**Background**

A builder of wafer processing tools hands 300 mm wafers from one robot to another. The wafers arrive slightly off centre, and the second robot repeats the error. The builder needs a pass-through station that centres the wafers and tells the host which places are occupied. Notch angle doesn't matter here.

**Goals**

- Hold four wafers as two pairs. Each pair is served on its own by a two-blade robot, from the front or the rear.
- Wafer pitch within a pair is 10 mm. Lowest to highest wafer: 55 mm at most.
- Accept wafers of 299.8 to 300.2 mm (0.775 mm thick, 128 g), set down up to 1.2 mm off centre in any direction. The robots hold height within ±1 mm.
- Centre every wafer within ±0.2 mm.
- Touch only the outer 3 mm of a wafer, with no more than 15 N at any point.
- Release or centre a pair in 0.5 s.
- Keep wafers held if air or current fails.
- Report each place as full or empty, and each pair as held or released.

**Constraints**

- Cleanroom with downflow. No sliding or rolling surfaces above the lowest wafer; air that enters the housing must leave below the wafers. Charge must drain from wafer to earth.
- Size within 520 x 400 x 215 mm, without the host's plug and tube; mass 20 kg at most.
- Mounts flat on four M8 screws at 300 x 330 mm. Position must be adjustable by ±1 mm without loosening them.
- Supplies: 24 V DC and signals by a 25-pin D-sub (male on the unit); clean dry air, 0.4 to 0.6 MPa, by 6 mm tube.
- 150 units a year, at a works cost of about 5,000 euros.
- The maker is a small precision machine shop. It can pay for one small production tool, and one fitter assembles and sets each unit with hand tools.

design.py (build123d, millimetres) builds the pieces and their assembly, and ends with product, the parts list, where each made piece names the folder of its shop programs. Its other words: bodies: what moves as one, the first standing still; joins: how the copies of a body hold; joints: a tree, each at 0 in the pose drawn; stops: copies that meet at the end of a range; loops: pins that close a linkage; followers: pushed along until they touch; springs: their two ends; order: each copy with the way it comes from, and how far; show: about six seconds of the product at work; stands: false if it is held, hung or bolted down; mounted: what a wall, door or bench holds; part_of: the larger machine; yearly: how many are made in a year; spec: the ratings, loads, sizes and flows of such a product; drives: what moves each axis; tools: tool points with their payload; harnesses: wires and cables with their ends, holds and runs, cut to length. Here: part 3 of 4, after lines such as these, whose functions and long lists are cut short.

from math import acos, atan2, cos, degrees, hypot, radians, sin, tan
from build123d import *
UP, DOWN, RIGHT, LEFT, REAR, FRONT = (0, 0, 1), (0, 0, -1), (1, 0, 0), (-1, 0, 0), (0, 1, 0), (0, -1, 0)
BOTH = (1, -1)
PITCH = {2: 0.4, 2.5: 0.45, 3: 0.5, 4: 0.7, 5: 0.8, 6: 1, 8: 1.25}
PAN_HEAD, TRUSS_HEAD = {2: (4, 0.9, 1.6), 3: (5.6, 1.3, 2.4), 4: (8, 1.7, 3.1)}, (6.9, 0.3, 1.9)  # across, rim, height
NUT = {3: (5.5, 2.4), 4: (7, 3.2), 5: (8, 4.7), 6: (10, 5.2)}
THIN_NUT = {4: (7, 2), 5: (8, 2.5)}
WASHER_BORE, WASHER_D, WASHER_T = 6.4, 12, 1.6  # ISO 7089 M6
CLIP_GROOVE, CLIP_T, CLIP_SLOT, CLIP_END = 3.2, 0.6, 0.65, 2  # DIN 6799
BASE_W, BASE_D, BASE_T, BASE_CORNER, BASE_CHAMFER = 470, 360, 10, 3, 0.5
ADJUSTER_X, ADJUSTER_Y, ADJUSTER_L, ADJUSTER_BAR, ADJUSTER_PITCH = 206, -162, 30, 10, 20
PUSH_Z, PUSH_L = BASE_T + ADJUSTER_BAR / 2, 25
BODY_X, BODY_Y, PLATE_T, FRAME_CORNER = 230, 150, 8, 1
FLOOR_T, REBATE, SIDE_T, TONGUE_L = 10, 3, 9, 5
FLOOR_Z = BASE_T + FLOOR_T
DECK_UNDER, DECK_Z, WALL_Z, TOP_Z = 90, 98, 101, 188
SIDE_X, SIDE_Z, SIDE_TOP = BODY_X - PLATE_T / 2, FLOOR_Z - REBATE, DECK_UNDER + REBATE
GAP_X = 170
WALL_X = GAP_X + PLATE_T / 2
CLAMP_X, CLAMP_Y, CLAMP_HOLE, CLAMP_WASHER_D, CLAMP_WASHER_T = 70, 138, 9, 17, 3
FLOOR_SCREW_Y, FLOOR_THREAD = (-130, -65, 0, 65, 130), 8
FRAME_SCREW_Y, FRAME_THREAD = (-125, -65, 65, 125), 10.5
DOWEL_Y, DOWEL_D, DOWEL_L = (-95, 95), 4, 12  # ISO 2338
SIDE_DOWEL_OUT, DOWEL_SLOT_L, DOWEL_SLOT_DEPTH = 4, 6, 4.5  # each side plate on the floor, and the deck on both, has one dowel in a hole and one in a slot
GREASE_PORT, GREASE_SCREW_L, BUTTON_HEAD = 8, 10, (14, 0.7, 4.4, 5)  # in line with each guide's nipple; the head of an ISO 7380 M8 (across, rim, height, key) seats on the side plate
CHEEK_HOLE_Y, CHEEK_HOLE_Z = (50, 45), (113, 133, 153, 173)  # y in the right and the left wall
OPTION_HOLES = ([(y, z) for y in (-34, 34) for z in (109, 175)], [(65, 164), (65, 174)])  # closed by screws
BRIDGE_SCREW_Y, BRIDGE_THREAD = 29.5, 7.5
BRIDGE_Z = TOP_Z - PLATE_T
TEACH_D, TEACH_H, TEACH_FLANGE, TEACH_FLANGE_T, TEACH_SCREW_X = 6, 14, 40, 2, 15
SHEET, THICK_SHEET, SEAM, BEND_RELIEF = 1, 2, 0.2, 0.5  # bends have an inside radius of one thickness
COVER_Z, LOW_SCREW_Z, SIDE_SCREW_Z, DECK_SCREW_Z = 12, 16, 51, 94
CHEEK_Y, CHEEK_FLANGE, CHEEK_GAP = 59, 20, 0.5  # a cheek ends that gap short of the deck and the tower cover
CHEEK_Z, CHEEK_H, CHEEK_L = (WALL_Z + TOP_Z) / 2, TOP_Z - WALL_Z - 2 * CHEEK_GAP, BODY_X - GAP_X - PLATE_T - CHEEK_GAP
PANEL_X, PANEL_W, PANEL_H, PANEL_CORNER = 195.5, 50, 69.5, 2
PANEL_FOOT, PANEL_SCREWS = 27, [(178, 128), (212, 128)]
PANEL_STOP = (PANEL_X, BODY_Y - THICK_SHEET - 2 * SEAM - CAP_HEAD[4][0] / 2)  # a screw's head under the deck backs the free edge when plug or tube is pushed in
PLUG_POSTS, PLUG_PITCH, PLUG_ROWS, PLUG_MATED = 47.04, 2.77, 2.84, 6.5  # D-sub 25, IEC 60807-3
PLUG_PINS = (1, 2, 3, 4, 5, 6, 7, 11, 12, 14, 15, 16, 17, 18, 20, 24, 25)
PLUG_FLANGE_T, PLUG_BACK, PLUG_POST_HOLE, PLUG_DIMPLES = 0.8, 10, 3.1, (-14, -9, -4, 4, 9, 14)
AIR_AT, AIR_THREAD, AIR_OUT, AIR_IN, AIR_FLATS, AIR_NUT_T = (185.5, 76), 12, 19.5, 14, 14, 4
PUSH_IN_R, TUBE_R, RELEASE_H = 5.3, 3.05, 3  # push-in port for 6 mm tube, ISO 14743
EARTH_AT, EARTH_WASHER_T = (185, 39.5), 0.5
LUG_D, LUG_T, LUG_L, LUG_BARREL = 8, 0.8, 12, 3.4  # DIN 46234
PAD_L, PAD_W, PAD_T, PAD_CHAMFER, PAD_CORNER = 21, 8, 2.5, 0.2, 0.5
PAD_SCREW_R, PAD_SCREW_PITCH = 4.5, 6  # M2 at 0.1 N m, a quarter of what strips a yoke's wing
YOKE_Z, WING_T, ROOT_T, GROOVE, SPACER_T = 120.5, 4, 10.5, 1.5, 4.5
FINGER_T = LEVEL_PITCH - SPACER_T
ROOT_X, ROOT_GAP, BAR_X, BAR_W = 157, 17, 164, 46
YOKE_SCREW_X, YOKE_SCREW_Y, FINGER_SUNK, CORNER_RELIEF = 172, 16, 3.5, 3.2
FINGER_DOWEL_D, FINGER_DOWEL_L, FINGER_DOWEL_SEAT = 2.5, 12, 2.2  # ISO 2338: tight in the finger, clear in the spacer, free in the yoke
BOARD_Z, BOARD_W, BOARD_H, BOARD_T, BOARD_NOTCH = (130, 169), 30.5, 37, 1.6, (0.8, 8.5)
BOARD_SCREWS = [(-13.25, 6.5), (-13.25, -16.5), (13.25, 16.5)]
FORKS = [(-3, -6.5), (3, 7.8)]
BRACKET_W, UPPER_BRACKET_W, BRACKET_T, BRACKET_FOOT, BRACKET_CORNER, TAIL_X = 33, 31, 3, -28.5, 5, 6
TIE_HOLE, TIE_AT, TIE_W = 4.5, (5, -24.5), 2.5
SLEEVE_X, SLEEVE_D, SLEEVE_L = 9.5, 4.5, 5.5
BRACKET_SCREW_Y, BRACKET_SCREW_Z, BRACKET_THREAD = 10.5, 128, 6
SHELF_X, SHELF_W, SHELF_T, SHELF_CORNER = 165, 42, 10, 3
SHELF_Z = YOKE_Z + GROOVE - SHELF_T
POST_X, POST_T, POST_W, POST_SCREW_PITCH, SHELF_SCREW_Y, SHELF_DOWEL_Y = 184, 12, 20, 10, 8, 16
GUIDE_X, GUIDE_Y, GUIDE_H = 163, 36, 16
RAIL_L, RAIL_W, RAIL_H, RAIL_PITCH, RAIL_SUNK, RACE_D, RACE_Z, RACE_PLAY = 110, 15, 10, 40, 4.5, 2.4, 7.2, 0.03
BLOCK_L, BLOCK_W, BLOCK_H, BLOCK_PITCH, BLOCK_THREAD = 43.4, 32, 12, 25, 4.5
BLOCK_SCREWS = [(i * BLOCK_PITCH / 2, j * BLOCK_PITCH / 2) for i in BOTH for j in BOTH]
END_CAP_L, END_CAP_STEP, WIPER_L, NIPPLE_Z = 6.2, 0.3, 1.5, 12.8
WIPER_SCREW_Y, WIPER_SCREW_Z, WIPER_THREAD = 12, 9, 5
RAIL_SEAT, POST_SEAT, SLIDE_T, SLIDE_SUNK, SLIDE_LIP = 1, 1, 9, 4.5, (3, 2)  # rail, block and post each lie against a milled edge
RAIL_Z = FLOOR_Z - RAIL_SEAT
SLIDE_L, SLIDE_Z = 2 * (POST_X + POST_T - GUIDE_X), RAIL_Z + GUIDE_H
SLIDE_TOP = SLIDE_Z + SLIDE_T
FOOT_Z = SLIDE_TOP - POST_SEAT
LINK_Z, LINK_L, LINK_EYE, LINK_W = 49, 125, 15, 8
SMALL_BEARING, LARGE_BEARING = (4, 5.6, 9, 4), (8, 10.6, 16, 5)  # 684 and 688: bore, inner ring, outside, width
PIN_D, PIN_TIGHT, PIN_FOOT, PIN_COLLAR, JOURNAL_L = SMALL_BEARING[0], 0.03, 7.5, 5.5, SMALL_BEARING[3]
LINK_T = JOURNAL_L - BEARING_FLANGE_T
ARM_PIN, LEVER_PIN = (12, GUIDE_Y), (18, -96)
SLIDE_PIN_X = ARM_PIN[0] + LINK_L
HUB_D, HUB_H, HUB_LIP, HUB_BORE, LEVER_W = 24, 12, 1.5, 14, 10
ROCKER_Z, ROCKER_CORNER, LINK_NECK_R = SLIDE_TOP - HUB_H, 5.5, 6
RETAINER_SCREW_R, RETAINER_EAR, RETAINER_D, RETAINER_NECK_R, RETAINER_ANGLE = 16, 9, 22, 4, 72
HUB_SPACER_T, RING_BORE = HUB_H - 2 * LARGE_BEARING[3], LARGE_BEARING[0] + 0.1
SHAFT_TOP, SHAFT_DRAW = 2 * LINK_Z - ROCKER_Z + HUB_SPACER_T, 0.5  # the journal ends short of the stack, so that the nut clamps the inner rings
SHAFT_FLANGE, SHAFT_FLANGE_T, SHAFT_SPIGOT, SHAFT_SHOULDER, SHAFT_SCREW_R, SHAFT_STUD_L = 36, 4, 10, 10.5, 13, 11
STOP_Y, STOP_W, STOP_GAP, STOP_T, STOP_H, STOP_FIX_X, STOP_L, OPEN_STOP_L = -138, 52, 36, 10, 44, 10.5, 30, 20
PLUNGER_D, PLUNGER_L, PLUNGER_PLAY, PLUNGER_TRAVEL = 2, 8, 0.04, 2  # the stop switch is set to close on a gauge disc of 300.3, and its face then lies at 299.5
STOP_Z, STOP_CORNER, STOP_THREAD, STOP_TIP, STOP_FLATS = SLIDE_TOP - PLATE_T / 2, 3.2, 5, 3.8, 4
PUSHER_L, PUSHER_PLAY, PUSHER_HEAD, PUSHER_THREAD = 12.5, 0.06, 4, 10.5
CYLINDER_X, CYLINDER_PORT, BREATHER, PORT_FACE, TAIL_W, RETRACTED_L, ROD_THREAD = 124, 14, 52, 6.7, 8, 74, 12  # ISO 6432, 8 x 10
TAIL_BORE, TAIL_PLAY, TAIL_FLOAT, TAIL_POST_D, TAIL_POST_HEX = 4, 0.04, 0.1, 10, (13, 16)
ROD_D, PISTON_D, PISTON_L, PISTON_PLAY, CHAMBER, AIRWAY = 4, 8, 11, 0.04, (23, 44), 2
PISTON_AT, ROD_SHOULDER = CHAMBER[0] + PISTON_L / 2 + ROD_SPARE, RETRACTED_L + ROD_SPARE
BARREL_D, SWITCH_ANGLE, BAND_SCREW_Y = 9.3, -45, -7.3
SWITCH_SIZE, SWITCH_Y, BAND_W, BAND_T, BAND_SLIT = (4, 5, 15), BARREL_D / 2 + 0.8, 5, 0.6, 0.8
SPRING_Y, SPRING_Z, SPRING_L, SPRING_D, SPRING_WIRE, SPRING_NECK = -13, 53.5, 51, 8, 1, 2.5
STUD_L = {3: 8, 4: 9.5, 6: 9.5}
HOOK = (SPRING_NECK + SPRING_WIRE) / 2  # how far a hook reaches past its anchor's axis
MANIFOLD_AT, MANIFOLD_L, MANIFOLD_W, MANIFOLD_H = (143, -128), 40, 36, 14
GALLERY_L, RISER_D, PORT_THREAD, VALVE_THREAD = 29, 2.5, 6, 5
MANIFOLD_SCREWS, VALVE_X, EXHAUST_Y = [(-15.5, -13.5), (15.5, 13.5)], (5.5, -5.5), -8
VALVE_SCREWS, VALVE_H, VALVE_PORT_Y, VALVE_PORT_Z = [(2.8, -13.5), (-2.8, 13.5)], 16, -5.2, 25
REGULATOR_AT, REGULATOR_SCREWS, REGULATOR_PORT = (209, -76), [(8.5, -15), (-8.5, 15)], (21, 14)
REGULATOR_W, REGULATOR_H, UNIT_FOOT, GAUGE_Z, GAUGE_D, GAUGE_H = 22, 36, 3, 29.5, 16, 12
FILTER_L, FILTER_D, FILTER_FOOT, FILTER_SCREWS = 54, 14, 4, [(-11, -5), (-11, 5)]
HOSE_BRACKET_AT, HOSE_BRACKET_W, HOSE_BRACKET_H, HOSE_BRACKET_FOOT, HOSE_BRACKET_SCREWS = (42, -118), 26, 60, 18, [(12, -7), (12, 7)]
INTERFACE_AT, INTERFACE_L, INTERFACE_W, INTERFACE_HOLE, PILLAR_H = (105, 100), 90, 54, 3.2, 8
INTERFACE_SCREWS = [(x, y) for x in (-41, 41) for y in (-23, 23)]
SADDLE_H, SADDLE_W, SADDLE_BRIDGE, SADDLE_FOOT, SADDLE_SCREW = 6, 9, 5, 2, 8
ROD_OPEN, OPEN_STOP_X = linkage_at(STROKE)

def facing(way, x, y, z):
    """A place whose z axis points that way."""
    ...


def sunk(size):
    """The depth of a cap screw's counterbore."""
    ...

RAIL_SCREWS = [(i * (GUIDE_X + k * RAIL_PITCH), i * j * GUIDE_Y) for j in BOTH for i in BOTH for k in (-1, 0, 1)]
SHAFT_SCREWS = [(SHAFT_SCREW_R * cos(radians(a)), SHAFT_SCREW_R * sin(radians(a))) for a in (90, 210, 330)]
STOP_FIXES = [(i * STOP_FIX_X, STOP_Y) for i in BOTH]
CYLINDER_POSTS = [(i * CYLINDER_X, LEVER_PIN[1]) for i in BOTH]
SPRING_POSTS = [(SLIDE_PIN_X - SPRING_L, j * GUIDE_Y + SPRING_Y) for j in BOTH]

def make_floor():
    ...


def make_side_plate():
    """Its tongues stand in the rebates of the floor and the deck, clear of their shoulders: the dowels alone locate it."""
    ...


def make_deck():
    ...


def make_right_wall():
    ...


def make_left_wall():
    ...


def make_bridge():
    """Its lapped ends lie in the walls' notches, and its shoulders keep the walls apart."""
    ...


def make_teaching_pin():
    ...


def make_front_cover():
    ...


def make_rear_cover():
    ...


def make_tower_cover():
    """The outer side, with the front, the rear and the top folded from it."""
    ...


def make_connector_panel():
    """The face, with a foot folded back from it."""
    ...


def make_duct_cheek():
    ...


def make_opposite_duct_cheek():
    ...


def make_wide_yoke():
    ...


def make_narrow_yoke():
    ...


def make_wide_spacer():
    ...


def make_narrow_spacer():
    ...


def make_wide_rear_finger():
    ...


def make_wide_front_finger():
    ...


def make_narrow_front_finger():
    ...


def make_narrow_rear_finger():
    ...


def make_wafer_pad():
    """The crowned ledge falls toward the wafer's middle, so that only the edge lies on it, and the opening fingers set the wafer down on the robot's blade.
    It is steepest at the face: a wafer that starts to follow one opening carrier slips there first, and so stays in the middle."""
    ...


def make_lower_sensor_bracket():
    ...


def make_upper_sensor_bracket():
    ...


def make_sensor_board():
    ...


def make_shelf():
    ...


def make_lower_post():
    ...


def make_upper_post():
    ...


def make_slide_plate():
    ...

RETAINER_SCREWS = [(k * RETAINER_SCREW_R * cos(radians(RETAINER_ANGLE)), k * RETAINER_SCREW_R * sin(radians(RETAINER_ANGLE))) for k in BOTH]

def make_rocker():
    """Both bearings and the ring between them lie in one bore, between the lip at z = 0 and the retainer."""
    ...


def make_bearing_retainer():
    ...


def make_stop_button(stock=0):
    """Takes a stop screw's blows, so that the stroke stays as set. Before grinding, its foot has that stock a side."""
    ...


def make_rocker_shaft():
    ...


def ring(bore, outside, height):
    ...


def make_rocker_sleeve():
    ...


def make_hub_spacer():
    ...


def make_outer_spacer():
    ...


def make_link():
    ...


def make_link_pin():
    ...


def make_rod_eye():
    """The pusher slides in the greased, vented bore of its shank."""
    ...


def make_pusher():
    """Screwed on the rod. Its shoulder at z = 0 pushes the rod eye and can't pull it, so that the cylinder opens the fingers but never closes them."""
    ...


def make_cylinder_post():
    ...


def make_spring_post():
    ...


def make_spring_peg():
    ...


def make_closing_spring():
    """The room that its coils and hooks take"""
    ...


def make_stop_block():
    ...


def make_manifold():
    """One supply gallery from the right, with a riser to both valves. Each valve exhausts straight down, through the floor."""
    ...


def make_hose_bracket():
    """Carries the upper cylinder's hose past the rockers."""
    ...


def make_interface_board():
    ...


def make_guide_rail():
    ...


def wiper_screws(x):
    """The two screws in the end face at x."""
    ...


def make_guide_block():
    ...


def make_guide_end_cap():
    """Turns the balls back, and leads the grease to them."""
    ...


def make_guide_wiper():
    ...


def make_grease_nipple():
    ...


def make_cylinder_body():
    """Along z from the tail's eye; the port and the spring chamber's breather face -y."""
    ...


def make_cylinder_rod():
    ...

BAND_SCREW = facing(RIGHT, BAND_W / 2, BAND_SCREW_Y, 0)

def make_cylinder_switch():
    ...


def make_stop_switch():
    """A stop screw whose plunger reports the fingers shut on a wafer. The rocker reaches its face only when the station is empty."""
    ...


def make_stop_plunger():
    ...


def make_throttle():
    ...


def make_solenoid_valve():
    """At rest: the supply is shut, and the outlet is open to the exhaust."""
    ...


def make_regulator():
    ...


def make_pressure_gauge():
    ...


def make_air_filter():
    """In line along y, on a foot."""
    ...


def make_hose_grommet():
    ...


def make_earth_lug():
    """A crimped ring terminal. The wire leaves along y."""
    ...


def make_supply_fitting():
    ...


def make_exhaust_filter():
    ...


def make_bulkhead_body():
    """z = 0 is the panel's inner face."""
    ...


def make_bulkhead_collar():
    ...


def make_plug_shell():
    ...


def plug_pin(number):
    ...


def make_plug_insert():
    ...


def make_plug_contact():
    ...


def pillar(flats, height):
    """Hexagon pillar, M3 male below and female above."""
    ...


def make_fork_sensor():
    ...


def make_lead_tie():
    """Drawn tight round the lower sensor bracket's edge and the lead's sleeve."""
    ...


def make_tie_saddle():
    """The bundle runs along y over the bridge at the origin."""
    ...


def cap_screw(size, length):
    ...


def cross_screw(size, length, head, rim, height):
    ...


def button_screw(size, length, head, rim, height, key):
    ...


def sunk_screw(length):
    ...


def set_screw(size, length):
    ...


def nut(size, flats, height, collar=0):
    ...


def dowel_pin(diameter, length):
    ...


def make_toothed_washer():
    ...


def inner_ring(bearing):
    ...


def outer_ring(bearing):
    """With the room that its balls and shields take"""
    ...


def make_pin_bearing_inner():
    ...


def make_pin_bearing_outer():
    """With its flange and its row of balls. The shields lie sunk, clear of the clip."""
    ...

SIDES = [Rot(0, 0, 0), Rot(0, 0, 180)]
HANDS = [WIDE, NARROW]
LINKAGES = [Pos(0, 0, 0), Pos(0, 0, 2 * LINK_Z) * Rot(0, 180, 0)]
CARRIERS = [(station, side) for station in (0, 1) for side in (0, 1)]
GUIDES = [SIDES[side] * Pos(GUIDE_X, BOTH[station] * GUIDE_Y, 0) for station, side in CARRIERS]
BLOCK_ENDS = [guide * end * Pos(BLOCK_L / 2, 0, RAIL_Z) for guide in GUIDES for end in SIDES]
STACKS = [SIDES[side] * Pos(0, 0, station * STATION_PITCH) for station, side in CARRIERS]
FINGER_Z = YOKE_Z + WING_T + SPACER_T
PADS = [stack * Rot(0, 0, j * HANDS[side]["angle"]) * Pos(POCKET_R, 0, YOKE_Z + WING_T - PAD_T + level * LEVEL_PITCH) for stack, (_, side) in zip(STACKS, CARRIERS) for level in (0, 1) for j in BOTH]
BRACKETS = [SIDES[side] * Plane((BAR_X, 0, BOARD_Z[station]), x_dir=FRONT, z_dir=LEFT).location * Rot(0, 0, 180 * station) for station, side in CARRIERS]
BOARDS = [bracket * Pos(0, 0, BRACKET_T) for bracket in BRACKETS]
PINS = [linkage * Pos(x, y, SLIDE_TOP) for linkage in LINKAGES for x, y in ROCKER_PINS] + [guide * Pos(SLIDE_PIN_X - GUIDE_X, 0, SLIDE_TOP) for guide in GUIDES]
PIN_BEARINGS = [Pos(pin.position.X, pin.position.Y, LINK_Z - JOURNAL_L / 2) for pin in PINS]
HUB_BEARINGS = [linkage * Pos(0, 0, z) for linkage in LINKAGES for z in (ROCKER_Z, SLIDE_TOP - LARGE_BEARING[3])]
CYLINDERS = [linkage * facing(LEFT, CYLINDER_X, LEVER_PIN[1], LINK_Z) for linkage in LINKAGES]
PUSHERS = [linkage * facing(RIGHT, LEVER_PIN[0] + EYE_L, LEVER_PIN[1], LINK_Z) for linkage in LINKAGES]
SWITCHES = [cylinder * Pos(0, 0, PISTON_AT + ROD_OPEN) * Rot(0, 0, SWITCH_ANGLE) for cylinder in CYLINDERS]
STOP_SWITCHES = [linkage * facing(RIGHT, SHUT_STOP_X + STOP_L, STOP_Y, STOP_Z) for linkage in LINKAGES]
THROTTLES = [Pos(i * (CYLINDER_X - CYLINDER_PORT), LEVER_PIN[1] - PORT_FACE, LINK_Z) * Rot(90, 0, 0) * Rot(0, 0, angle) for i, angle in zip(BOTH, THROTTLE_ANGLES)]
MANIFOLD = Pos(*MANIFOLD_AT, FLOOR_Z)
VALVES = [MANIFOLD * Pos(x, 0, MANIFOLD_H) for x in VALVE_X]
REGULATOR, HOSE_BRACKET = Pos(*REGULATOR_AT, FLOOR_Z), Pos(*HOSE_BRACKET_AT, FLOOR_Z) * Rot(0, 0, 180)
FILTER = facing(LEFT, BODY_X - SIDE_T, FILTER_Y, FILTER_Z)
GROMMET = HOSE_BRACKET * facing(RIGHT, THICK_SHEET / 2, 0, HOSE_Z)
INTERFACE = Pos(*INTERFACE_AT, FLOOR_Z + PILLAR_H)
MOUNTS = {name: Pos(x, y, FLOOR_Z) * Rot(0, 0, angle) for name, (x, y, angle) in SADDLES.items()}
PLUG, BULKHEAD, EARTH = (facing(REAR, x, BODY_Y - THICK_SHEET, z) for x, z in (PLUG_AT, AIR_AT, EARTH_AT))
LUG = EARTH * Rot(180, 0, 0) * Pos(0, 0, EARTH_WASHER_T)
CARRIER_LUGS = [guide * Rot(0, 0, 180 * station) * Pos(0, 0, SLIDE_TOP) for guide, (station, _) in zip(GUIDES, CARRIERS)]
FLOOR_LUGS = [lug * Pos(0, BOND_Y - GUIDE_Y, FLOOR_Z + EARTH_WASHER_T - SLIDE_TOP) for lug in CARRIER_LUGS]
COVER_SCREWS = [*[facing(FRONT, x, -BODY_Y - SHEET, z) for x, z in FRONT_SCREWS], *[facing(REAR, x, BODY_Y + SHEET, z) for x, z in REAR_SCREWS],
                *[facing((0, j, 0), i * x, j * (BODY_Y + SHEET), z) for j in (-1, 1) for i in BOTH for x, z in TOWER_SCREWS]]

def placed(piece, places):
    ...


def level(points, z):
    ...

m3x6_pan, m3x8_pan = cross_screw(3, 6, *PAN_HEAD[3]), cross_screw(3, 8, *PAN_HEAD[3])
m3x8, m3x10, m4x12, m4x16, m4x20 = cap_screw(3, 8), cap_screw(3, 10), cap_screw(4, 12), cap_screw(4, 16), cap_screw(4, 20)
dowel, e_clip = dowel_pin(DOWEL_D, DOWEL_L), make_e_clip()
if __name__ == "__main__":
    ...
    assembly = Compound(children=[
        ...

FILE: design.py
        *placed(cap_screw(5, PUSH_L), [facing(FRONT, i * ADJUSTER_X, -BODY_Y - PUSH_L, PUSH_Z) for i in BOTH]),  # Push screw
        *placed(nut(5, *THIN_NUT[5]), [facing(FRONT, i * ADJUSTER_X, ADJUSTER_Y - ADJUSTER_BAR / 2, PUSH_Z) for i in BOTH]),  # Push nut
        Pos(0, 0, BASE_T) * make_floor(),  # Floor-1
        *placed(ring(WASHER_BORE, CLAMP_WASHER_D, CLAMP_WASHER_T), [Pos(i * CLAMP_X, j * CLAMP_Y, FLOOR_Z) for i in BOTH for j in BOTH]),  # Clamp washer
        *placed(cap_screw(6, 22), [Pos(i * CLAMP_X, j * CLAMP_Y, FLOOR_Z + CLAMP_WASHER_T) for i in BOTH for j in BOTH]),  # Clamp screw
        *placed(make_side_plate(), [side * Pos(SIDE_X, 0, SIDE_Z) for side in SIDES]),  # Side plate
        *placed(m3x10, [facing(DOWN, i * SIDE_X, y, BASE_T + sunk(3)) for i in BOTH for y in FLOOR_SCREW_Y]),  # Floor screw
        *placed(dowel, [Pos(i * SIDE_X, y, SIDE_Z - SIDE_DOWEL_OUT) for i in BOTH for y in DOWEL_Y]),  # Floor dowel
        *placed(button_screw(GREASE_PORT, GREASE_SCREW_L, *BUTTON_HEAD), [guide * facing(RIGHT, BODY_X - GUIDE_X, 0, RAIL_Z + NIPPLE_Z) for guide in GUIDES]),  # Grease port screw
        Pos(0, 0, DECK_UNDER) * make_deck(),  # Deck-1
        *placed(dowel, [Pos(i * SIDE_X, 0, SIDE_TOP + SIDE_DOWEL_OUT - DOWEL_L) for i in BOTH]),  # Deck dowel
        *placed(m4x16, [Pos(i * SIDE_X, y, WALL_Z) for i in BOTH for y in FRAME_SCREW_Y]),  # Deck screw
        SIDES[0] * Pos(WALL_X, 0, WALL_Z) * make_right_wall(),  # Right wall-1
        SIDES[1] * Pos(WALL_X, 0, WALL_Z) * make_left_wall(),  # Left wall-1
        *placed(dowel, [Pos(i * WALL_X, y, WALL_Z - DOWEL_L / 2) for i in BOTH for y in DOWEL_Y]),  # Wall dowel
        *placed(m4x20, [facing(DOWN, i * WALL_X, y, DECK_UNDER) for i in BOTH for y in FRAME_SCREW_Y]),  # Wall screw
        Pos(0, 0, BRIDGE_Z) * make_bridge(),  # Bridge-1
        *placed(m3x8, [Pos(i * WALL_X, j * BRIDGE_SCREW_Y, TOP_Z - sunk(3)) for i in BOTH for j in BOTH]),  # Bridge screw
        Pos(0, 0, DECK_Z) * make_teaching_pin(),  # Teaching pin-1
        *placed(m3x8, [Pos(i * TEACH_SCREW_X, 0, DECK_Z + TEACH_FLANGE_T) for i in BOTH]),  # Teaching pin screw
        *placed(make_duct_cheek(), [side * Pos(GAP_X + PLATE_T, -CHEEK_Y, CHEEK_Z) * Rot(0, 0, 180) for side in SIDES]),  # Duct cheek
        *placed(make_opposite_duct_cheek(), [side * Pos(GAP_X + PLATE_T, CHEEK_Y, CHEEK_Z) * Rot(0, 180, 0) for side in SIDES]),  # Opposite duct cheek
        *placed(m3x8_pan, [side * facing(RIGHT, GAP_X + PLATE_T + SHEET, j * y, z) for side, y in zip(SIDES, CHEEK_HOLE_Y) for j in BOTH for z in CHEEK_HOLE_Z]),  # Cheek screw
        *placed(m3x6_pan, [side * facing(RIGHT, GAP_X + PLATE_T, y, z) for side, holes in zip(SIDES, OPTION_HOLES) for y, z in holes]),  # Blanking screw

        Pos(0, -BODY_Y, COVER_Z) * Rot(90, 0, 0) * make_front_cover(),  # Front cover-1
        Pos(0, BODY_Y + SHEET, COVER_Z) * Rot(90, 0, 0) * make_rear_cover(),  # Rear cover-1
        *placed(make_tower_cover(), [side * Pos(GAP_X, 0, DECK_UNDER) for side in SIDES]),  # Tower cover
        *placed(cross_screw(3, 6, *TRUSS_HEAD), COVER_SCREWS),  # Cover screw
        Pos(PANEL_X, BODY_Y, FLOOR_Z) * make_connector_panel(),  # Connector panel-1
        *placed(m3x8, level(PANEL_SCREWS, FLOOR_Z + THICK_SHEET)),  # Panel screw
        facing(DOWN, *PANEL_STOP, DECK_UNDER) * cap_screw(4, 8),  # Panel stop screw-1
        PLUG * make_plug_shell(),  # Plug shell-1
        PLUG * make_plug_insert(),  # Plug insert-1
        *placed(make_plug_contact(), [PLUG * Pos(*plug_pin(n)) for n in PLUG_PINS]),  # Plug contact
        *placed(pillar(5, PLUG_MATED - THICK_SHEET), [PLUG * Pos(k * PLUG_POSTS / 2, 0, THICK_SHEET) * Rot(0, 0, 30) for k in BOTH]),  # Jack post
        *placed(nut(3, *NUT[3]), [PLUG * facing(DOWN, k * PLUG_POSTS / 2, 0, -PLUG_FLANGE_T) * Rot(0, 0, 30) for k in BOTH]),  # Jack nut
        BULKHEAD * Rot(0, 0, 30) * make_bulkhead_body(),  # Bulkhead body-1
        BULKHEAD * Pos(0, 0, AIR_OUT - RELEASE_H) * make_bulkhead_collar(),  # Bulkhead collar-1
        BULKHEAD * Pos(0, 0, THICK_SHEET) * Rot(0, 0, 30) * nut(AIR_THREAD, AIR_FLATS, AIR_NUT_T),  # Bulkhead nut-1
        LUG * make_earth_lug(),  # Earth lug-1

        LUG * Pos(0, 0, LUG_T) * cross_screw(4, 12, *PAN_HEAD[4]),  # Earth stud-1
        *placed(make_toothed_washer(), [EARTH * Pos(0, 0, z) for z in (-EARTH_WASHER_T, THICK_SHEET)]),  # Earth washer
        EARTH * Pos(0, 0, THICK_SHEET + EARTH_WASHER_T) * Rot(0, 0, 30) * nut(4, *NUT[4]),  # Earth nut-1

        *placed(make_wide_yoke(), [stack * Pos(0, 0, YOKE_Z) for stack in STACKS[0::2]]),  # Wide yoke
        *placed(make_narrow_yoke(), [stack * Pos(0, 0, YOKE_Z) for stack in STACKS[1::2]]),  # Narrow yoke
        *placed(cap_screw(3, 12), [stack * Pos(YOKE_SCREW_X, j * YOKE_SCREW_Y, YOKE_Z + ROOT_T - sunk(3)) for stack in STACKS for j in BOTH]),  # Yoke screw
        *placed(make_wide_spacer(), [stack * Pos(0, 0, FINGER_Z - SPACER_T / 2) * Rot(flip, 0, 0) for stack in STACKS[0::2] for flip in (0, 180)]),  # Wide spacer
        *placed(make_narrow_spacer(), [stack * Pos(0, 0, FINGER_Z - SPACER_T / 2) * Rot(flip, 0, 0) for stack in STACKS[1::2] for flip in (0, 180)]),  # Narrow spacer
        *placed(make_wide_front_finger(), [stack * Pos(0, 0, FINGER_Z) for stack in STACKS[0::2]]),  # Wide front finger
        *placed(make_wide_rear_finger(), [stack * Pos(0, 0, FINGER_Z) for stack in STACKS[0::2]]),  # Wide rear finger
        *placed(make_narrow_front_finger(), [stack * Pos(0, 0, FINGER_Z) for stack in STACKS[1::2]]),  # Narrow front finger
        *placed(make_narrow_rear_finger(), [stack * Pos(0, 0, FINGER_Z) for stack in STACKS[1::2]]),  # Narrow rear finger
        *placed(cap_screw(2.5, 10), [stack * Pos(x, j * y, FINGER_Z + FINGER_T - FINGER_SUNK) for stack, (_, side) in zip(STACKS, CARRIERS) for j in BOTH for x, y in HANDS[side]["screws"]]),  # Finger screw
        *placed(dowel_pin(FINGER_DOWEL_D, FINGER_DOWEL_L), [stack * Pos(x, j * y, FINGER_Z + FINGER_T - FINGER_DOWEL_L) for stack, (_, side) in zip(STACKS, CARRIERS) for j in BOTH for x, y in HANDS[side]["dowels"]]),  # Finger dowel
        *placed(make_wafer_pad(), PADS),  # Wafer pad
        *placed(sunk_screw(5), [pad * Pos(PAD_SCREW_R, k * PAD_SCREW_PITCH / 2, PAD_T) for pad in PADS for k in BOTH]),  # Pad screw
        *placed(make_lower_sensor_bracket(), BRACKETS[:2]),  # Lower sensor bracket
        *placed(make_upper_sensor_bracket(), BRACKETS[2:]),  # Upper sensor bracket
        *placed(sunk_screw(8), [stack * facing(LEFT, BAR_X - BRACKET_T, j * BRACKET_SCREW_Y, BRACKET_SCREW_Z) for stack in STACKS for j in BOTH]),  # Bracket screw
        *placed(make_sensor_board(), BOARDS),  # Sensor board
        *placed(make_fork_sensor(), [board * Pos(x, y, BOARD_T) for board in BOARDS for x, y in FORKS]),  # Fork sensor
        *placed(cap_screw(2, 4), [board * Pos(x, y, BOARD_T) for board in BOARDS for x, y in BOARD_SCREWS]),  # Board screw
        *placed(ring(1.9, SLEEVE_D, SLEEVE_L), [bracket * facing(REAR, SLEEVE_X, TIE_AT[1] - SLEEVE_L / 2, BRACKET_T + SLEEVE_D / 2) for bracket in BRACKETS[:2]]),  # Lead sleeve
        *placed(make_lead_tie(), [bracket * Pos(0, TIE_AT[1], 0) for bracket in BRACKETS[:2]]),  # Lead tie

        *placed(make_shelf(), [stack * Pos(SHELF_X, 0, SHELF_Z) for stack in STACKS]),  # Shelf
        *placed(dowel, [stack * facing(RIGHT, POST_X - DOWEL_L / 2, j * SHELF_DOWEL_Y, SHELF_Z + SHELF_T / 2) for stack in STACKS for j in BOTH]),  # Shelf dowel
        *placed(m4x20, [stack * facing(RIGHT, POST_X + POST_T, j * SHELF_SCREW_Y, SHELF_Z + SHELF_T / 2) for stack in STACKS for j in BOTH]),  # Shelf screw
        *placed(make_lower_post(), [guide * Pos((SLIDE_L - POST_T) / 2, 0, FOOT_Z) for guide in GUIDES[:2]]),  # Lower post
        *placed(make_upper_post(), [guide * Pos((SLIDE_L - POST_T) / 2, 0, FOOT_Z) for guide in GUIDES[2:]]),  # Upper post
        *placed(m4x12, [guide * facing(DOWN, (SLIDE_L - POST_T) / 2, j * POST_SCREW_PITCH / 2, SLIDE_Z + sunk(4)) for guide in GUIDES for j in BOTH]),  # Post screw
        *placed(make_slide_plate(), [guide * Pos(0, 0, SLIDE_Z) for guide in GUIDES]),  # Slide plate
        *placed(m3x8, [guide * place for guide in GUIDES for place in level(BLOCK_SCREWS, SLIDE_TOP - SLIDE_SUNK)]),  # Slide screw
        *placed(make_guide_rail(), [guide * Pos(0, 0, RAIL_Z) for guide in GUIDES]),  # Guide rail
        *placed(make_guide_block(), [guide * Pos(0, 0, RAIL_Z) for guide in GUIDES]),  # Guide block
        *placed(make_guide_end_cap(), [end * Pos(END_CAP_L / 2, 0, 0) for end in BLOCK_ENDS]),  # Guide end cap
        *placed(make_guide_wiper(), [end * Pos(END_CAP_L + WIPER_L / 2, 0, 0) for end in BLOCK_ENDS]),  # Guide wiper
        *placed(cross_screw(2, 12, *PAN_HEAD[2]), [end * place for end in BLOCK_ENDS for place in wiper_screws(END_CAP_L + WIPER_L)]),  # Wiper screw
        *placed(make_grease_nipple(), [end * facing(RIGHT, END_CAP_L + WIPER_L, 0, NIPPLE_Z) * Rot(0, 0, 30) for end in BLOCK_ENDS[0::2]]),  # Grease nipple
        *placed(set_screw(3, 4), [end * facing(RIGHT, END_CAP_L + WIPER_L, 0, NIPPLE_Z) for end in BLOCK_ENDS[1::2]]),  # Grease plug
        *placed(cap_screw(3, 12), level(RAIL_SCREWS, RAIL_Z + RAIL_H - RAIL_SUNK)),  # Rail screw
        *placed(make_earth_lug(), CARRIER_LUGS + FLOOR_LUGS),  # Bonding lug
        *placed(make_toothed_washer(), [lug * Pos(0, 0, -EARTH_WASHER_T) for lug in FLOOR_LUGS]),  # Bonding washer
        *placed(cap_screw(4, 8), [lug * Pos(0, 0, LUG_T) for lug in CARRIER_LUGS + FLOOR_LUGS]),  # Bonding screw

        Pos(0, 0, FLOOR_Z) * make_rocker_shaft(),  # Rocker shaft-1
        *placed(m4x12, level(SHAFT_SCREWS, FLOOR_Z + SHAFT_FLANGE_T)),  # Shaft screw
        *placed(make_rocker(), [linkage * Pos(0, 0, ROCKER_Z) for linkage in LINKAGES]),  # Rocker
        *placed(inner_ring(LARGE_BEARING), HUB_BEARINGS),  # Hub bearing inner
        *placed(outer_ring(LARGE_BEARING), HUB_BEARINGS),  # Hub bearing outer
        *placed(make_bearing_retainer(), [linkage * Pos(0, 0, SLIDE_TOP) * Rot(0, 0, RETAINER_ANGLE) for linkage in LINKAGES]),  # Bearing retainer
        *placed(m3x8_pan, [linkage * place for linkage in LINKAGES for place in level(RETAINER_SCREWS, SLIDE_TOP + SHEET)]),  # Retainer screw
        *placed(make_stop_button(), [linkage * facing((i, 0, 0), i * LEVER_W / 2, STOP_Y, STOP_Z) for linkage in LINKAGES for i in BOTH]),  # Stop button
        *placed(make_hub_spacer(), [linkage * Pos(0, 0, ROCKER_Z + LARGE_BEARING[3]) for linkage in LINKAGES]),  # Hub spacer
        Pos(0, 0, SHAFT_TOP - HUB_SPACER_T) * make_hub_spacer(),  # Hub spacer-3
        *placed(make_outer_spacer(), [linkage * Pos(0, 0, ROCKER_Z + LARGE_BEARING[3]) for linkage in LINKAGES]),  # Outer spacer
        Pos(0, 0, SLIDE_TOP) * make_rocker_sleeve(),  # Rocker sleeve-1
        Pos(0, 0, SHAFT_TOP) * ring(WASHER_BORE, WASHER_D, WASHER_T),  # Shaft washer-1
        Pos(0, 0, SHAFT_TOP + WASHER_T) * nut(6, *NUT[6], collar=1.8),  # Shaft nut-1
        *placed(make_link(), [guide * Pos(SLIDE_PIN_X - LINK_L / 2 - GUIDE_X, 0, LINK_Z + JOURNAL_L / 2 - LINK_T) for guide in GUIDES]),  # Link
        *placed(make_link_pin(), PINS),  # Link pin
        *placed(make_pin_bearing_inner(), PIN_BEARINGS),  # Pin bearing inner
        *placed(make_pin_bearing_outer(), PIN_BEARINGS),  # Pin bearing outer
        *placed(e_clip, [bearing * Pos(0, 0, JOURNAL_L if pin.position.Z < LINK_Z else -CLIP_T) * Rot(0, 0, 90 if pin.position.Y < 0 else -90) for pin, bearing in zip(PINS, PIN_BEARINGS)]),  # Pin clip
        Pos(0, STOP_Y, FLOOR_Z) * make_stop_block(),  # Stop block-1
        *placed(m4x16, level(STOP_FIXES, FLOOR_Z + PLATE_T)),  # Stop block screw
        *placed(make_stop_switch(), STOP_SWITCHES),  # Stop switch
        *placed(make_stop_plunger(), [switch * Pos(0, 0, PLUNGER_L - STOP_L) for switch in STOP_SWITCHES]),  # Stop plunger
        *placed(set_screw(STOP_THREAD, OPEN_STOP_L), [linkage * facing(LEFT, -OPEN_STOP_X - OPEN_STOP_L, STOP_Y, STOP_Z) for linkage in LINKAGES]),  # Stop screw
        *placed(nut(STOP_THREAD, *THIN_NUT[STOP_THREAD]), [linkage * facing((i, 0, 0), i * STOP_W / 2, STOP_Y, STOP_Z) for linkage in LINKAGES for i in BOTH]),  # Stop nut
        *placed(make_spring_post(), level(SPRING_POSTS, FLOOR_Z)),  # Spring post
        *placed(make_spring_peg(), [Pos(x + SPRING_L, y, SLIDE_TOP) for x, y in SPRING_POSTS]),  # Spring peg
        *placed(make_closing_spring(), [facing(RIGHT, x - HOOK, y, SPRING_Z) * Rot(0, 0, 90) for x, y in SPRING_POSTS]),  # Closing spring

        *placed(make_cylinder_post(), level(CYLINDER_POSTS, FLOOR_Z)),  # Cylinder post
        *placed(e_clip, [place * Rot(0, 0, 90) for place in level(CYLINDER_POSTS, LINK_Z + TAIL_W / 2 + TAIL_FLOAT)]),  # Cylinder clip
        *placed(make_cylinder_body(), CYLINDERS),  # Cylinder body
        *placed(make_cylinder_rod(), CYLINDERS),  # Cylinder rod
        *placed(make_rod_eye(), [Pos(i * LEVER_PIN[0], LEVER_PIN[1], LINK_Z) * side for i, side in zip(BOTH, SIDES)]),  # Rod eye
        *placed(make_pusher(), PUSHERS),  # Pusher
        *placed(nut(4, *THIN_NUT[4]), [pusher * Pos(0, 0, PUSHER_HEAD) for pusher in PUSHERS]),  # Rod nut
        *placed(make_cylinder_switch(), SWITCHES),  # Cylinder switch
        *placed(cap_screw(2, 5), [switch * BAND_SCREW for switch in SWITCHES]),  # Band screw
        *placed(make_throttle(), THROTTLES),  # Throttle
        MANIFOLD * make_manifold(),  # Manifold-1
        *placed(cap_screw(3, 20), [MANIFOLD * place for place in level(MANIFOLD_SCREWS, MANIFOLD_H)]),  # Manifold screw
        *placed(make_solenoid_valve(), VALVES),  # Solenoid valve
        *placed(cap_screw(2, 20), [valve * place for valve in VALVES for place in level(VALVE_SCREWS, VALVE_H)]),  # Valve screw
        MANIFOLD * facing(RIGHT, MANIFOLD_L / 2, 0, MANIFOLD_H / 2) * make_supply_fitting(),  # Supply fitting-1
        *placed(make_exhaust_filter(), [MANIFOLD * facing(DOWN, x, EXHAUST_Y, 0) for x in VALVE_X]),  # Exhaust filter
        REGULATOR * make_regulator(),  # Regulator-1
        *placed(m3x10, [REGULATOR * place for place in level(REGULATOR_SCREWS, UNIT_FOOT)]),  # Regulator screw
        REGULATOR * facing(FRONT, 0, -REGULATOR_W / 2, GAUGE_Z) * make_pressure_gauge(),  # Pressure gauge-1
        FILTER * make_air_filter(),  # Air filter-1
        *placed(m3x8, [FILTER * place for place in level(FILTER_SCREWS, FILTER_FOOT)]),  # Filter screw
        HOSE_BRACKET * make_hose_bracket(),  # Hose bracket-1
        *placed(m3x8_pan, [HOSE_BRACKET * place for place in level(HOSE_BRACKET_SCREWS, THICK_SHEET)]),  # Hose bracket screw
        GROMMET * make_hose_grommet(),  # Hose grommet-1

        INTERFACE * make_interface_board(),  # Interface board-1
        *placed(pillar(5.5, PILLAR_H), [INTERFACE * place for place in level(INTERFACE_SCREWS, -PILLAR_H)]),  # Board pillar
        *placed(cap_screw(3, 6), [INTERFACE * place for place in level(INTERFACE_SCREWS, BOARD_T)]),  # Interface screw
        *placed(make_tie_saddle(), MOUNTS.values()),  # Tie saddle
        *placed(m3x8_pan, [mount * Pos(-SADDLE_SCREW, 0, SADDLE_FOOT) for mount in MOUNTS.values()]),  # Saddle screw
    ])


# The product


def copies(piece, count, batch=0):
    """The names of that many copies; batch 1 gives the next as many, and so on."""
    return [f"{piece}-{batch * count + n + 1}" for n in range(count)]


def one(piece, index):
    return f"{piece}-{index + 1}"


def spot(place, x=0, y=0, z=0):
    return tuple(round(v, 2) for v in (place * Pos(x, y, z)).position)


def heading(place, way):
    return tuple(round(v, 4) for v in (place * Pos(way)).position - place.position)


def put(names, way=UP, travel=30):
    return {"put": [names] if isinstance(names, str) else names, "from": way, "travel": travel}


def group(name, first, *steps):
    return {"group": name, "steps": [{"put": [first] if isinstance(first, str) else first}, *steps]}


def made(material, finish, *names):
    return {name: {"folder": name.lower().replace(" ", "_"), "material": material, "finish": finish} for name in names}


def standard(kind, *names):
    return {name: {"bought": kind, "finish": "stainless steel"} for name in names}


def unit(kind, material, finish, grams, *threads):
    return {"bought": kind, "material": material, "finish": finish, "grams": grams, **({"threads": list(threads)} if threads else {})}


def thread(male, size, start, end, pitch=None):
    return {"male": male, "d": size, "pitch": pitch or PITCH[size], "from": start, "to": end}


def axial(male, size, start, end, pitch=None):
    return thread(male, size, (0, 0, start), (0, 0, end), pitch)


GUIDE = "miniature linear ball guide, size 15, long block, rail 110, stainless, with non-contact wipers and nipple, cleanroom grease"
CYLINDER = "air cylinder ISO 6432, 8 x 10, single acting, return spring 4.3 to 4.9 N, filtered breather, magnetic piston"
FLANGED = "flanged ball bearing F684ZZ, 4 x 9 x 4, stainless, cleanroom grease"
STOP_SWITCH = "hardened stop bolt M5 with built-in switch, 24 V 20 mA, two-wire, sprung plunger 0.3 N, travel 2, closes 1.7 before its face"
D_SUB = "D-sub 25 panel plug with 17 contacts"
UNION = "bulkhead push-in union for 6 mm tube, M12x1"

PIECES = {
    **made("aluminium 6061-T6", "anodised aluminium", "Base plate", "Floor", "Side plate", "Deck", "Right wall", "Left wall", "Bridge", "Wide yoke", "Narrow yoke",
           "Wide front finger", "Wide rear finger", "Narrow front finger", "Narrow rear finger", "Lower sensor bracket", "Upper sensor bracket",
           "Rocker", "Link", "Rod eye", "Stop block", "Manifold"),
    **made("aluminium 6061-T6", "nickel", "Wide spacer", "Narrow spacer", "Shelf", "Lower post", "Upper post", "Slide plate"),
    **made("stainless steel 304", "polished stainless steel", "Front cover", "Rear cover", "Tower cover", "Connector panel"),
    **made("stainless steel 304", "stainless steel", "Duct cheek", "Opposite duct cheek", "Hose bracket", "Bearing retainer", "Closing spring"),
    **made("stainless steel 440C", "stainless steel", "Stop button"),
    **made("stainless steel 303", "stainless steel", "Adjuster block", "Teaching pin", "Rocker shaft", "Rocker sleeve", "Hub spacer", "Outer spacer", "Link pin", "Pusher", "Cylinder post", "Spring post", "Spring peg"),
    **made("PEEK ESD", "#45454f plastic", "Wafer pad"),
    **made("FR4", "#1f7a50 plastic", "Sensor board", "Interface board"),
    **standard("ISO4762 M2x4", "Board screw"),
    **standard("ISO4762 M2x5", "Band screw"),
    **standard("ISO4762 M2x20", "Valve screw"),
    **standard("ISO4762 M2.5x10", "Finger screw"),
    **standard("ISO4762 M3x6", "Interface screw"),
    **standard("ISO4762 M3x8", "Teaching pin screw", "Bridge screw", "Slide screw", "Panel screw", "Filter screw"),
    **standard("ISO4762 M3x10", "Floor screw", "Regulator screw"),
    **standard("ISO4762 M3x12", "Yoke screw", "Rail screw"),
    **standard("ISO4762 M3x20", "Manifold screw"),
    **standard("ISO4762 M4x8", "Panel stop screw", "Bonding screw"),
    **standard("ISO4762 M4x12", "Post screw", "Shaft screw"),
    **standard("ISO4762 M4x16", "Deck screw", "Stop block screw"),
    **standard("ISO4762 M4x20", "Wall screw", "Shelf screw"),
    **standard("ISO4762 M5x16", "Adjuster screw"),
    **standard(f"ISO4762 M5x{PUSH_L}", "Push screw"),
    **standard("ISO4762 M6x22", "Clamp screw"),
    **standard("ISO10642 M2x5", "Pad screw"),
    **standard("ISO10642 M2x8", "Bracket screw"),
    **standard("ISO7045 M3x6", "Blanking screw"),
    **standard("ISO7045 M3x8", "Cheek screw", "Retainer screw", "Hose bracket screw", "Saddle screw"),
    **standard("ISO7045 M4x12", "Earth stud"),
    **standard(f"ISO4026 M{STOP_THREAD}x{OPEN_STOP_L}", "Stop screw"),
    **standard(f"ISO7380 M{GREASE_PORT}x{GREASE_SCREW_L}", "Grease port screw"),
    **standard("ISO4032 M3", "Jack nut"),
    **standard("ISO4032 M4", "Earth nut"),
    **standard("ISO4035 M4", "Rod nut"),
    **standard("ISO4035 M5", "Push nut", "Stop nut"),
    **standard("ISO7040 M6", "Shaft nut"),
    **standard("ISO7089 M6", "Shaft washer"),
    **standard(f"ISO2338 {DOWEL_D}x{DOWEL_L}", "Floor dowel", "Deck dowel", "Wall dowel", "Shelf dowel"),
    **standard(f"ISO2338 {FINGER_DOWEL_D}x{FINGER_DOWEL_L}", "Finger dowel"),
    **standard("DIN6799 3.2", "Pin clip", "Cylinder clip"),
    **standard("BEARING 688", "Hub bearing inner", "Hub bearing outer"),
    "Pin bearing inner": unit(FLANGED, "stainless steel 440C", "stainless steel", 0.3),
    "Pin bearing outer": unit(FLANGED, "stainless steel 440C", "stainless steel", 0.8),
    "Cover screw": unit("truss head screw JIS B 1111 M3x6, cross recess", "stainless steel 304", "polished stainless steel", 0.6, axial(True, 3, 0, -6)),
    "Clamp washer": unit("clamping washer DIN 6340 M6", "stainless steel 304", "stainless steel", 4.6),
    **{name: unit("toothed lock washer DIN 6797 A M4", "stainless steel 304", "stainless steel", 0.1) for name in ("Earth washer", "Bonding washer")},
    **{name: unit("crimp ring terminal DIN 46234 4-1", "copper", "tin", 0.5) for name in ("Earth lug", "Bonding lug")},
    "Guide rail": unit(GUIDE, "stainless steel 440C", "stainless steel", 116),
    "Guide block": unit(GUIDE, "stainless steel 440C", "stainless steel", 86, *[thread(False, 3, (x, y, GUIDE_H), (x, y, GUIDE_H - BLOCK_THREAD)) for x, y in BLOCK_SCREWS],
                        *[thread(False, 2, spot(place), spot(place, z=-WIPER_THREAD)) for i in BOTH for place in wiper_screws(i * BLOCK_L / 2)]),
    "Guide end cap": unit(GUIDE, "acetal (POM)", "#1f6a45 plastic", 2, thread(False, 3, (END_CAP_L / 2, 0, NIPPLE_Z), (0, 0, NIPPLE_Z))),
    "Guide wiper": unit(GUIDE, "rubber NBR", "black rubber", 0.5),
    "Wiper screw": unit(GUIDE, "stainless steel 304", "stainless steel", 0.3, axial(True, 2, 0, -12)),
    "Grease nipple": unit(GUIDE, "brass C360", "nickel", 0.5, axial(True, 3, 0, -4)),
    "Grease plug": unit(GUIDE, "stainless steel 304", "stainless steel", 0.2, axial(True, 3, 0, -4)),
    "Cylinder body": unit(CYLINDER, "aluminium 6061-T6", "anodised aluminium", 30, thread(False, 5, (0, -PORT_FACE, CYLINDER_PORT), (0, 4 - PORT_FACE, CYLINDER_PORT))),
    "Cylinder rod": unit(CYLINDER, "stainless steel 304", "chrome", 7, axial(True, 4, ROD_SHOULDER, ROD_SHOULDER + ROD_THREAD)),
    "Cylinder switch": unit("magnetic cylinder switch 24 V 40 mA, two-wire, on a mounting band", "PBT-GF30", "dark grey plastic", 3, thread(False, 2, (-BAND_SLIT / 2, BAND_SCREW_Y, 0), (-BAND_W / 2, BAND_SCREW_Y, 0))),
    "Stop switch": unit(STOP_SWITCH, "stainless steel 440C", "stainless steel", 4, axial(True, STOP_THREAD, 0, -STOP_L)),
    "Stop plunger": unit(STOP_SWITCH, "stainless steel 440C", "stainless steel", 0.2),
    "Throttle": unit("needle air throttle acting both ways, elbow, M5 to 4 mm tube", "PBT-GF30", "light grey plastic", 7, axial(True, 5, 0, -3.2)),
    "Solenoid valve": unit("3/2 solenoid valve, normally closed, 10 mm, 0.15 to 0.7 MPa, 24 V 0.4 W, 4 mm push-in port, with gasket", "PBT-GF30", "light grey plastic", 42),
    "Regulator": unit("miniature air regulator, 0.05 to 0.7 MPa, 6 mm push-in ports, locking knob", "PBT-GF30", "light grey plastic", 55,
                      thread(False, 5, (0, -REGULATOR_W / 2, GAUGE_Z), (0, PORT_THREAD - REGULATOR_W / 2, GAUGE_Z))),
    "Pressure gauge": unit("miniature pressure gauge, 0 to 1 MPa, M5, with gasket", "brass C360", "nickel", 10, axial(True, 5, 0, -4)),
    "Air filter": unit("in-line air filter, 5 micron, 1 MPa, 6 mm push-in ports, with foot", "PBT-GF30", "white plastic", 14),
    "Hose grommet": unit("rubber grommet, bore 4, for a hole of 6.5", "silicone", "black rubber", 0.2),
    "Supply fitting": unit("straight push-in fitting, M5 to 6 mm tube, with gasket", "brass C360", "nickel", 5, axial(True, 5, 0, -4)),
    "Exhaust filter": unit("cleanroom exhaust filter M5, with gasket", "PP", "white plastic", 3, axial(True, 5, 0, -4)),
    "Bulkhead body": unit(UNION, "brass C360", "nickel", 15, axial(True, AIR_THREAD, 0, AIR_OUT - 6, 1)),
    "Bulkhead collar": unit(UNION, "acetal (POM)", "light grey plastic", 0.3),
    "Bulkhead nut": unit("panel nut M12x1, 14 across flats", "brass C360", "nickel", 2, axial(False, AIR_THREAD, 0, AIR_NUT_T, 1)),
    "Plug shell": unit(D_SUB, "steel DC01", "nickel", 6),
    "Plug insert": unit(D_SUB, "PBT-GF30", "black plastic", 4),
    "Plug contact": unit(D_SUB, "brass C260", "gold", 0.06),
    "Jack post": unit("D-sub jack post M3, 5 mm hexagon", "brass C360", "nickel", 1, axial(True, 3, 0, -6), axial(False, 3, PLUG_MATED - THICK_SHEET, 1)),
    "Board pillar": unit(f"hexagon pillar M3 x {PILLAR_H}, male-female", "brass C360", "nickel", 1.7, axial(True, 3, 0, -6), axial(False, 3, PILLAR_H, 1)),
    "Fork sensor": unit("slotted photo-interrupter, 10 mm gap, logic output, 5 V 7 mA", "PC", "black plastic", 0.8),
    "Lead sleeve": unit("slit silicone cable sleeve", "silicone", "white plastic", 0.08),
    "Lead tie": unit("cable tie 2.5 mm", "PA6", "black plastic", 0.15),
    "Tie saddle": unit("cable tie mount for an M3 screw", "PA6", "white plastic", 0.5),
}
PIECES["Floor"]["threads"] = [thread(False, size, (x, y, FLOOR_T), (x, y, 0)) for size, points in ((6, CYLINDER_POSTS), (4, SPRING_POSTS)) for x, y in points]
PIECES["Slide plate"]["threads"] = [thread(False, 3, (SLIDE_PIN_X - GUIDE_X, SPRING_Y, SLIDE_T), (SLIDE_PIN_X - GUIDE_X, SPRING_Y, 0))]

PIECES["Adjuster block"]["threads"] = [thread(False, 5, (0, -ADJUSTER_BAR / 2, ADJUSTER_BAR / 2), (0, ADJUSTER_BAR / 2, ADJUSTER_BAR / 2))]
PIECES["Stop block"]["threads"] = [thread(False, STOP_THREAD, (i * STOP_W / 2, 0, z - FLOOR_Z), (i * STOP_GAP / 2, 0, z - FLOOR_Z)) for i in BOTH for z in (STOP_Z, 2 * LINK_Z - STOP_Z)]
PIECES["Pusher"]["threads"] = [axial(False, ROD_D, PUSHER_HEAD, PUSHER_HEAD - PUSHER_THREAD)]
PIECES["Cylinder post"]["threads"] = [axial(True, 6, 0, -STUD_L[6])]
PIECES["Spring post"]["threads"] = [axial(True, 4, 0, -STUD_L[4])]
PIECES["Spring peg"]["threads"] = [axial(True, 3, 0, -STUD_L[3])]

STATION_NAMES, SIDE_NAMES, HAND_NAMES = ("lower", "upper"), ("right", "left"), ("Wide", "Narrow")
CARRIER_NAMES = [f"{STATION_NAMES[station]} {SIDE_NAMES[side]}" for station, side in CARRIERS]
ARM_PIN_OF, SLIDE_PIN_OF, LEVER_PIN_OF = (0, 1, 4, 3), (6, 7, 8, 9), (2, 5)  # places in PINS, by carrier and by station
OUTWARD, INWARD = (RIGHT, LEFT), (LEFT, RIGHT)
FINGERS = [one(f"{HAND_NAMES[side]} {end} finger", station) for station, side in CARRIERS for end in ("rear", "front")[::BOTH[side]]]


def pin_parts(index):
    return [one(piece, index) for piece in ("Link pin", "Pin bearing inner", "Pin clip")]


def pin_bearing(index):
    return [one("Pin bearing inner", index), one("Pin bearing outer", index)]


def pivot(index):
    return PINS[index].position.X, PINS[index].position.Y, LINK_Z


def guide_block(n):
    return [one("Guide block", n), *copies("Guide end cap", 2, n), *copies("Guide wiper", 2, n), *copies("Wiper screw", 4, n), one("Grease nipple", n), one("Grease plug", n)]


def carrier_parts(n):
    station, side = CARRIERS[n]
    hand, height = HAND_NAMES[side], STATION_NAMES[station].title()
    counts = {"Slide plate": 1, "Slide screw": 4, "Post screw": 2, "Shelf": 1, "Shelf dowel": 2, "Shelf screw": 2, "Yoke screw": 2, "Finger screw": 4, "Finger dowel": 4,
              "Wafer pad": 4, "Pad screw": 8, "Bracket screw": 2, "Sensor board": 1, "Fork sensor": 2, "Board screw": 3, "Bonding lug": 1, "Bonding screw": 1}
    return [*[name for piece, count in counts.items() for name in copies(piece, count, n)], *guide_block(n), *pin_parts(SLIDE_PIN_OF[n]),
            *[one(f"{hand} {piece}", station) for piece in ("yoke", "front finger", "rear finger")], *copies(f"{hand} spacer", 2, station),
            one(f"{height} post", side), one(f"{height} sensor bracket", side), *([one("Spring peg", station)] if side == 0 else []),
            *([one("Lead sleeve", side), one("Lead tie", side)] if station == 0 else [])]


# What is set once and locked is no joint: the body on its base plate (1.5 each way), stops, pushers, switches, throttles and regulator
BODIES, JOINTS, LOOPS, STOPS = {"frame": []}, [], [], []
for s, name in enumerate(STATION_NAMES):
    tail = (*CYLINDER_POSTS[s], LINK_Z)
    BODIES[f"{name} cylinder"] = [one(piece, s) for piece in ("Cylinder body", "Throttle", "Cylinder switch", "Band screw")]
    BODIES[f"{name} rod"] = [one("Cylinder rod", s), one("Rod nut", s), one("Pusher", s)]
    BODIES[f"{name} plunger"] = [one("Stop plunger", s)]
    BODIES[f"{name} eye"] = [one("Rod eye", s), one("Pin bearing outer", LEVER_PIN_OF[s])]
    BODIES[f"{name} rocker"] = [one("Rocker", s), one("Outer spacer", s), *copies("Hub bearing outer", 2, s), one("Bearing retainer", s), *copies("Retainer screw", 2, s),
                                *copies("Stop button", 2, s), *[part for k in range(3) for part in pin_parts(3 * s + k)]]
    # The closing spring keeps the lost motion at 0. It opens only when something holds the fingers while the rod goes home
    JOINTS += [{"name": f"{name} cylinder pivot", "type": "hinge", "on": "frame", "moves": f"{name} cylinder", "at": tail, "axis": UP},
               {"name": f"{name} opening", "type": "slide", "on": f"{name} cylinder", "moves": f"{name} rod", "at": tail, "axis": INWARD[s], "range": [0, ROD_OPEN], "after": {f"{name} lost motion": 0}},
               {"name": f"{name} lost motion", "type": "slide", "on": f"{name} rod", "moves": f"{name} eye", "at": spot(PUSHERS[s]), "axis": INWARD[s], "range": [0, ROD_OPEN], "after": {f"{name} opening": 0}},
               {"name": f"{name} rocker", "type": "hinge", "on": "frame", "moves": f"{name} rocker", "at": (0, 0, LINK_Z), "axis": (DOWN, UP)[s]},
               {"name": f"{name} plunger", "type": "slide", "on": "frame", "moves": f"{name} plunger", "at": spot(STOP_SWITCHES[s], z=-STOP_L), "axis": INWARD[s], "range": [0, PLUNGER_TRAVEL]}]
    LOOPS.append({"between": [f"{name} eye", f"{name} rocker"], "at": pivot(LEVER_PIN_OF[s]), "axis": UP})
    STOPS += [{"joint": f"{name} opening", "at": 0, "between": [one("Stop button", 2 * s), one("Stop switch", s)]},
              {"joint": f"{name} lost motion", "at": 0, "between": [one("Rod eye", s), one("Pusher", s)]},
              *[{"joint": f"{name} {joint}", "at": ROD_OPEN, "between": [one("Stop button", 2 * s + 1), one("Stop screw", s)]} for joint in ("opening", "lost motion")]]
for n, ((s, side), name) in enumerate(zip(CARRIERS, CARRIER_NAMES)):
    BODIES[f"{name} carrier"] = carrier_parts(n)
    BODIES[f"{name} link"] = [one("Link", n), one("Pin bearing outer", ARM_PIN_OF[n]), one("Pin bearing outer", SLIDE_PIN_OF[n])]
    JOINTS += [{"name": f"{name} link", "type": "hinge", "on": f"{STATION_NAMES[s]} rocker", "moves": f"{name} link", "at": pivot(ARM_PIN_OF[n]), "axis": UP},
               {"name": f"{name} fingers", "type": "slide", "on": "frame", "moves": f"{name} carrier", "at": tuple((GUIDES[n] * Pos(0, 0, RAIL_Z + RAIL_H)).position), "axis": OUTWARD[side]}]
    LOOPS.append({"between": [f"{name} link", f"{name} carrier"], "at": pivot(SLIDE_PIN_OF[n]), "axis": UP})
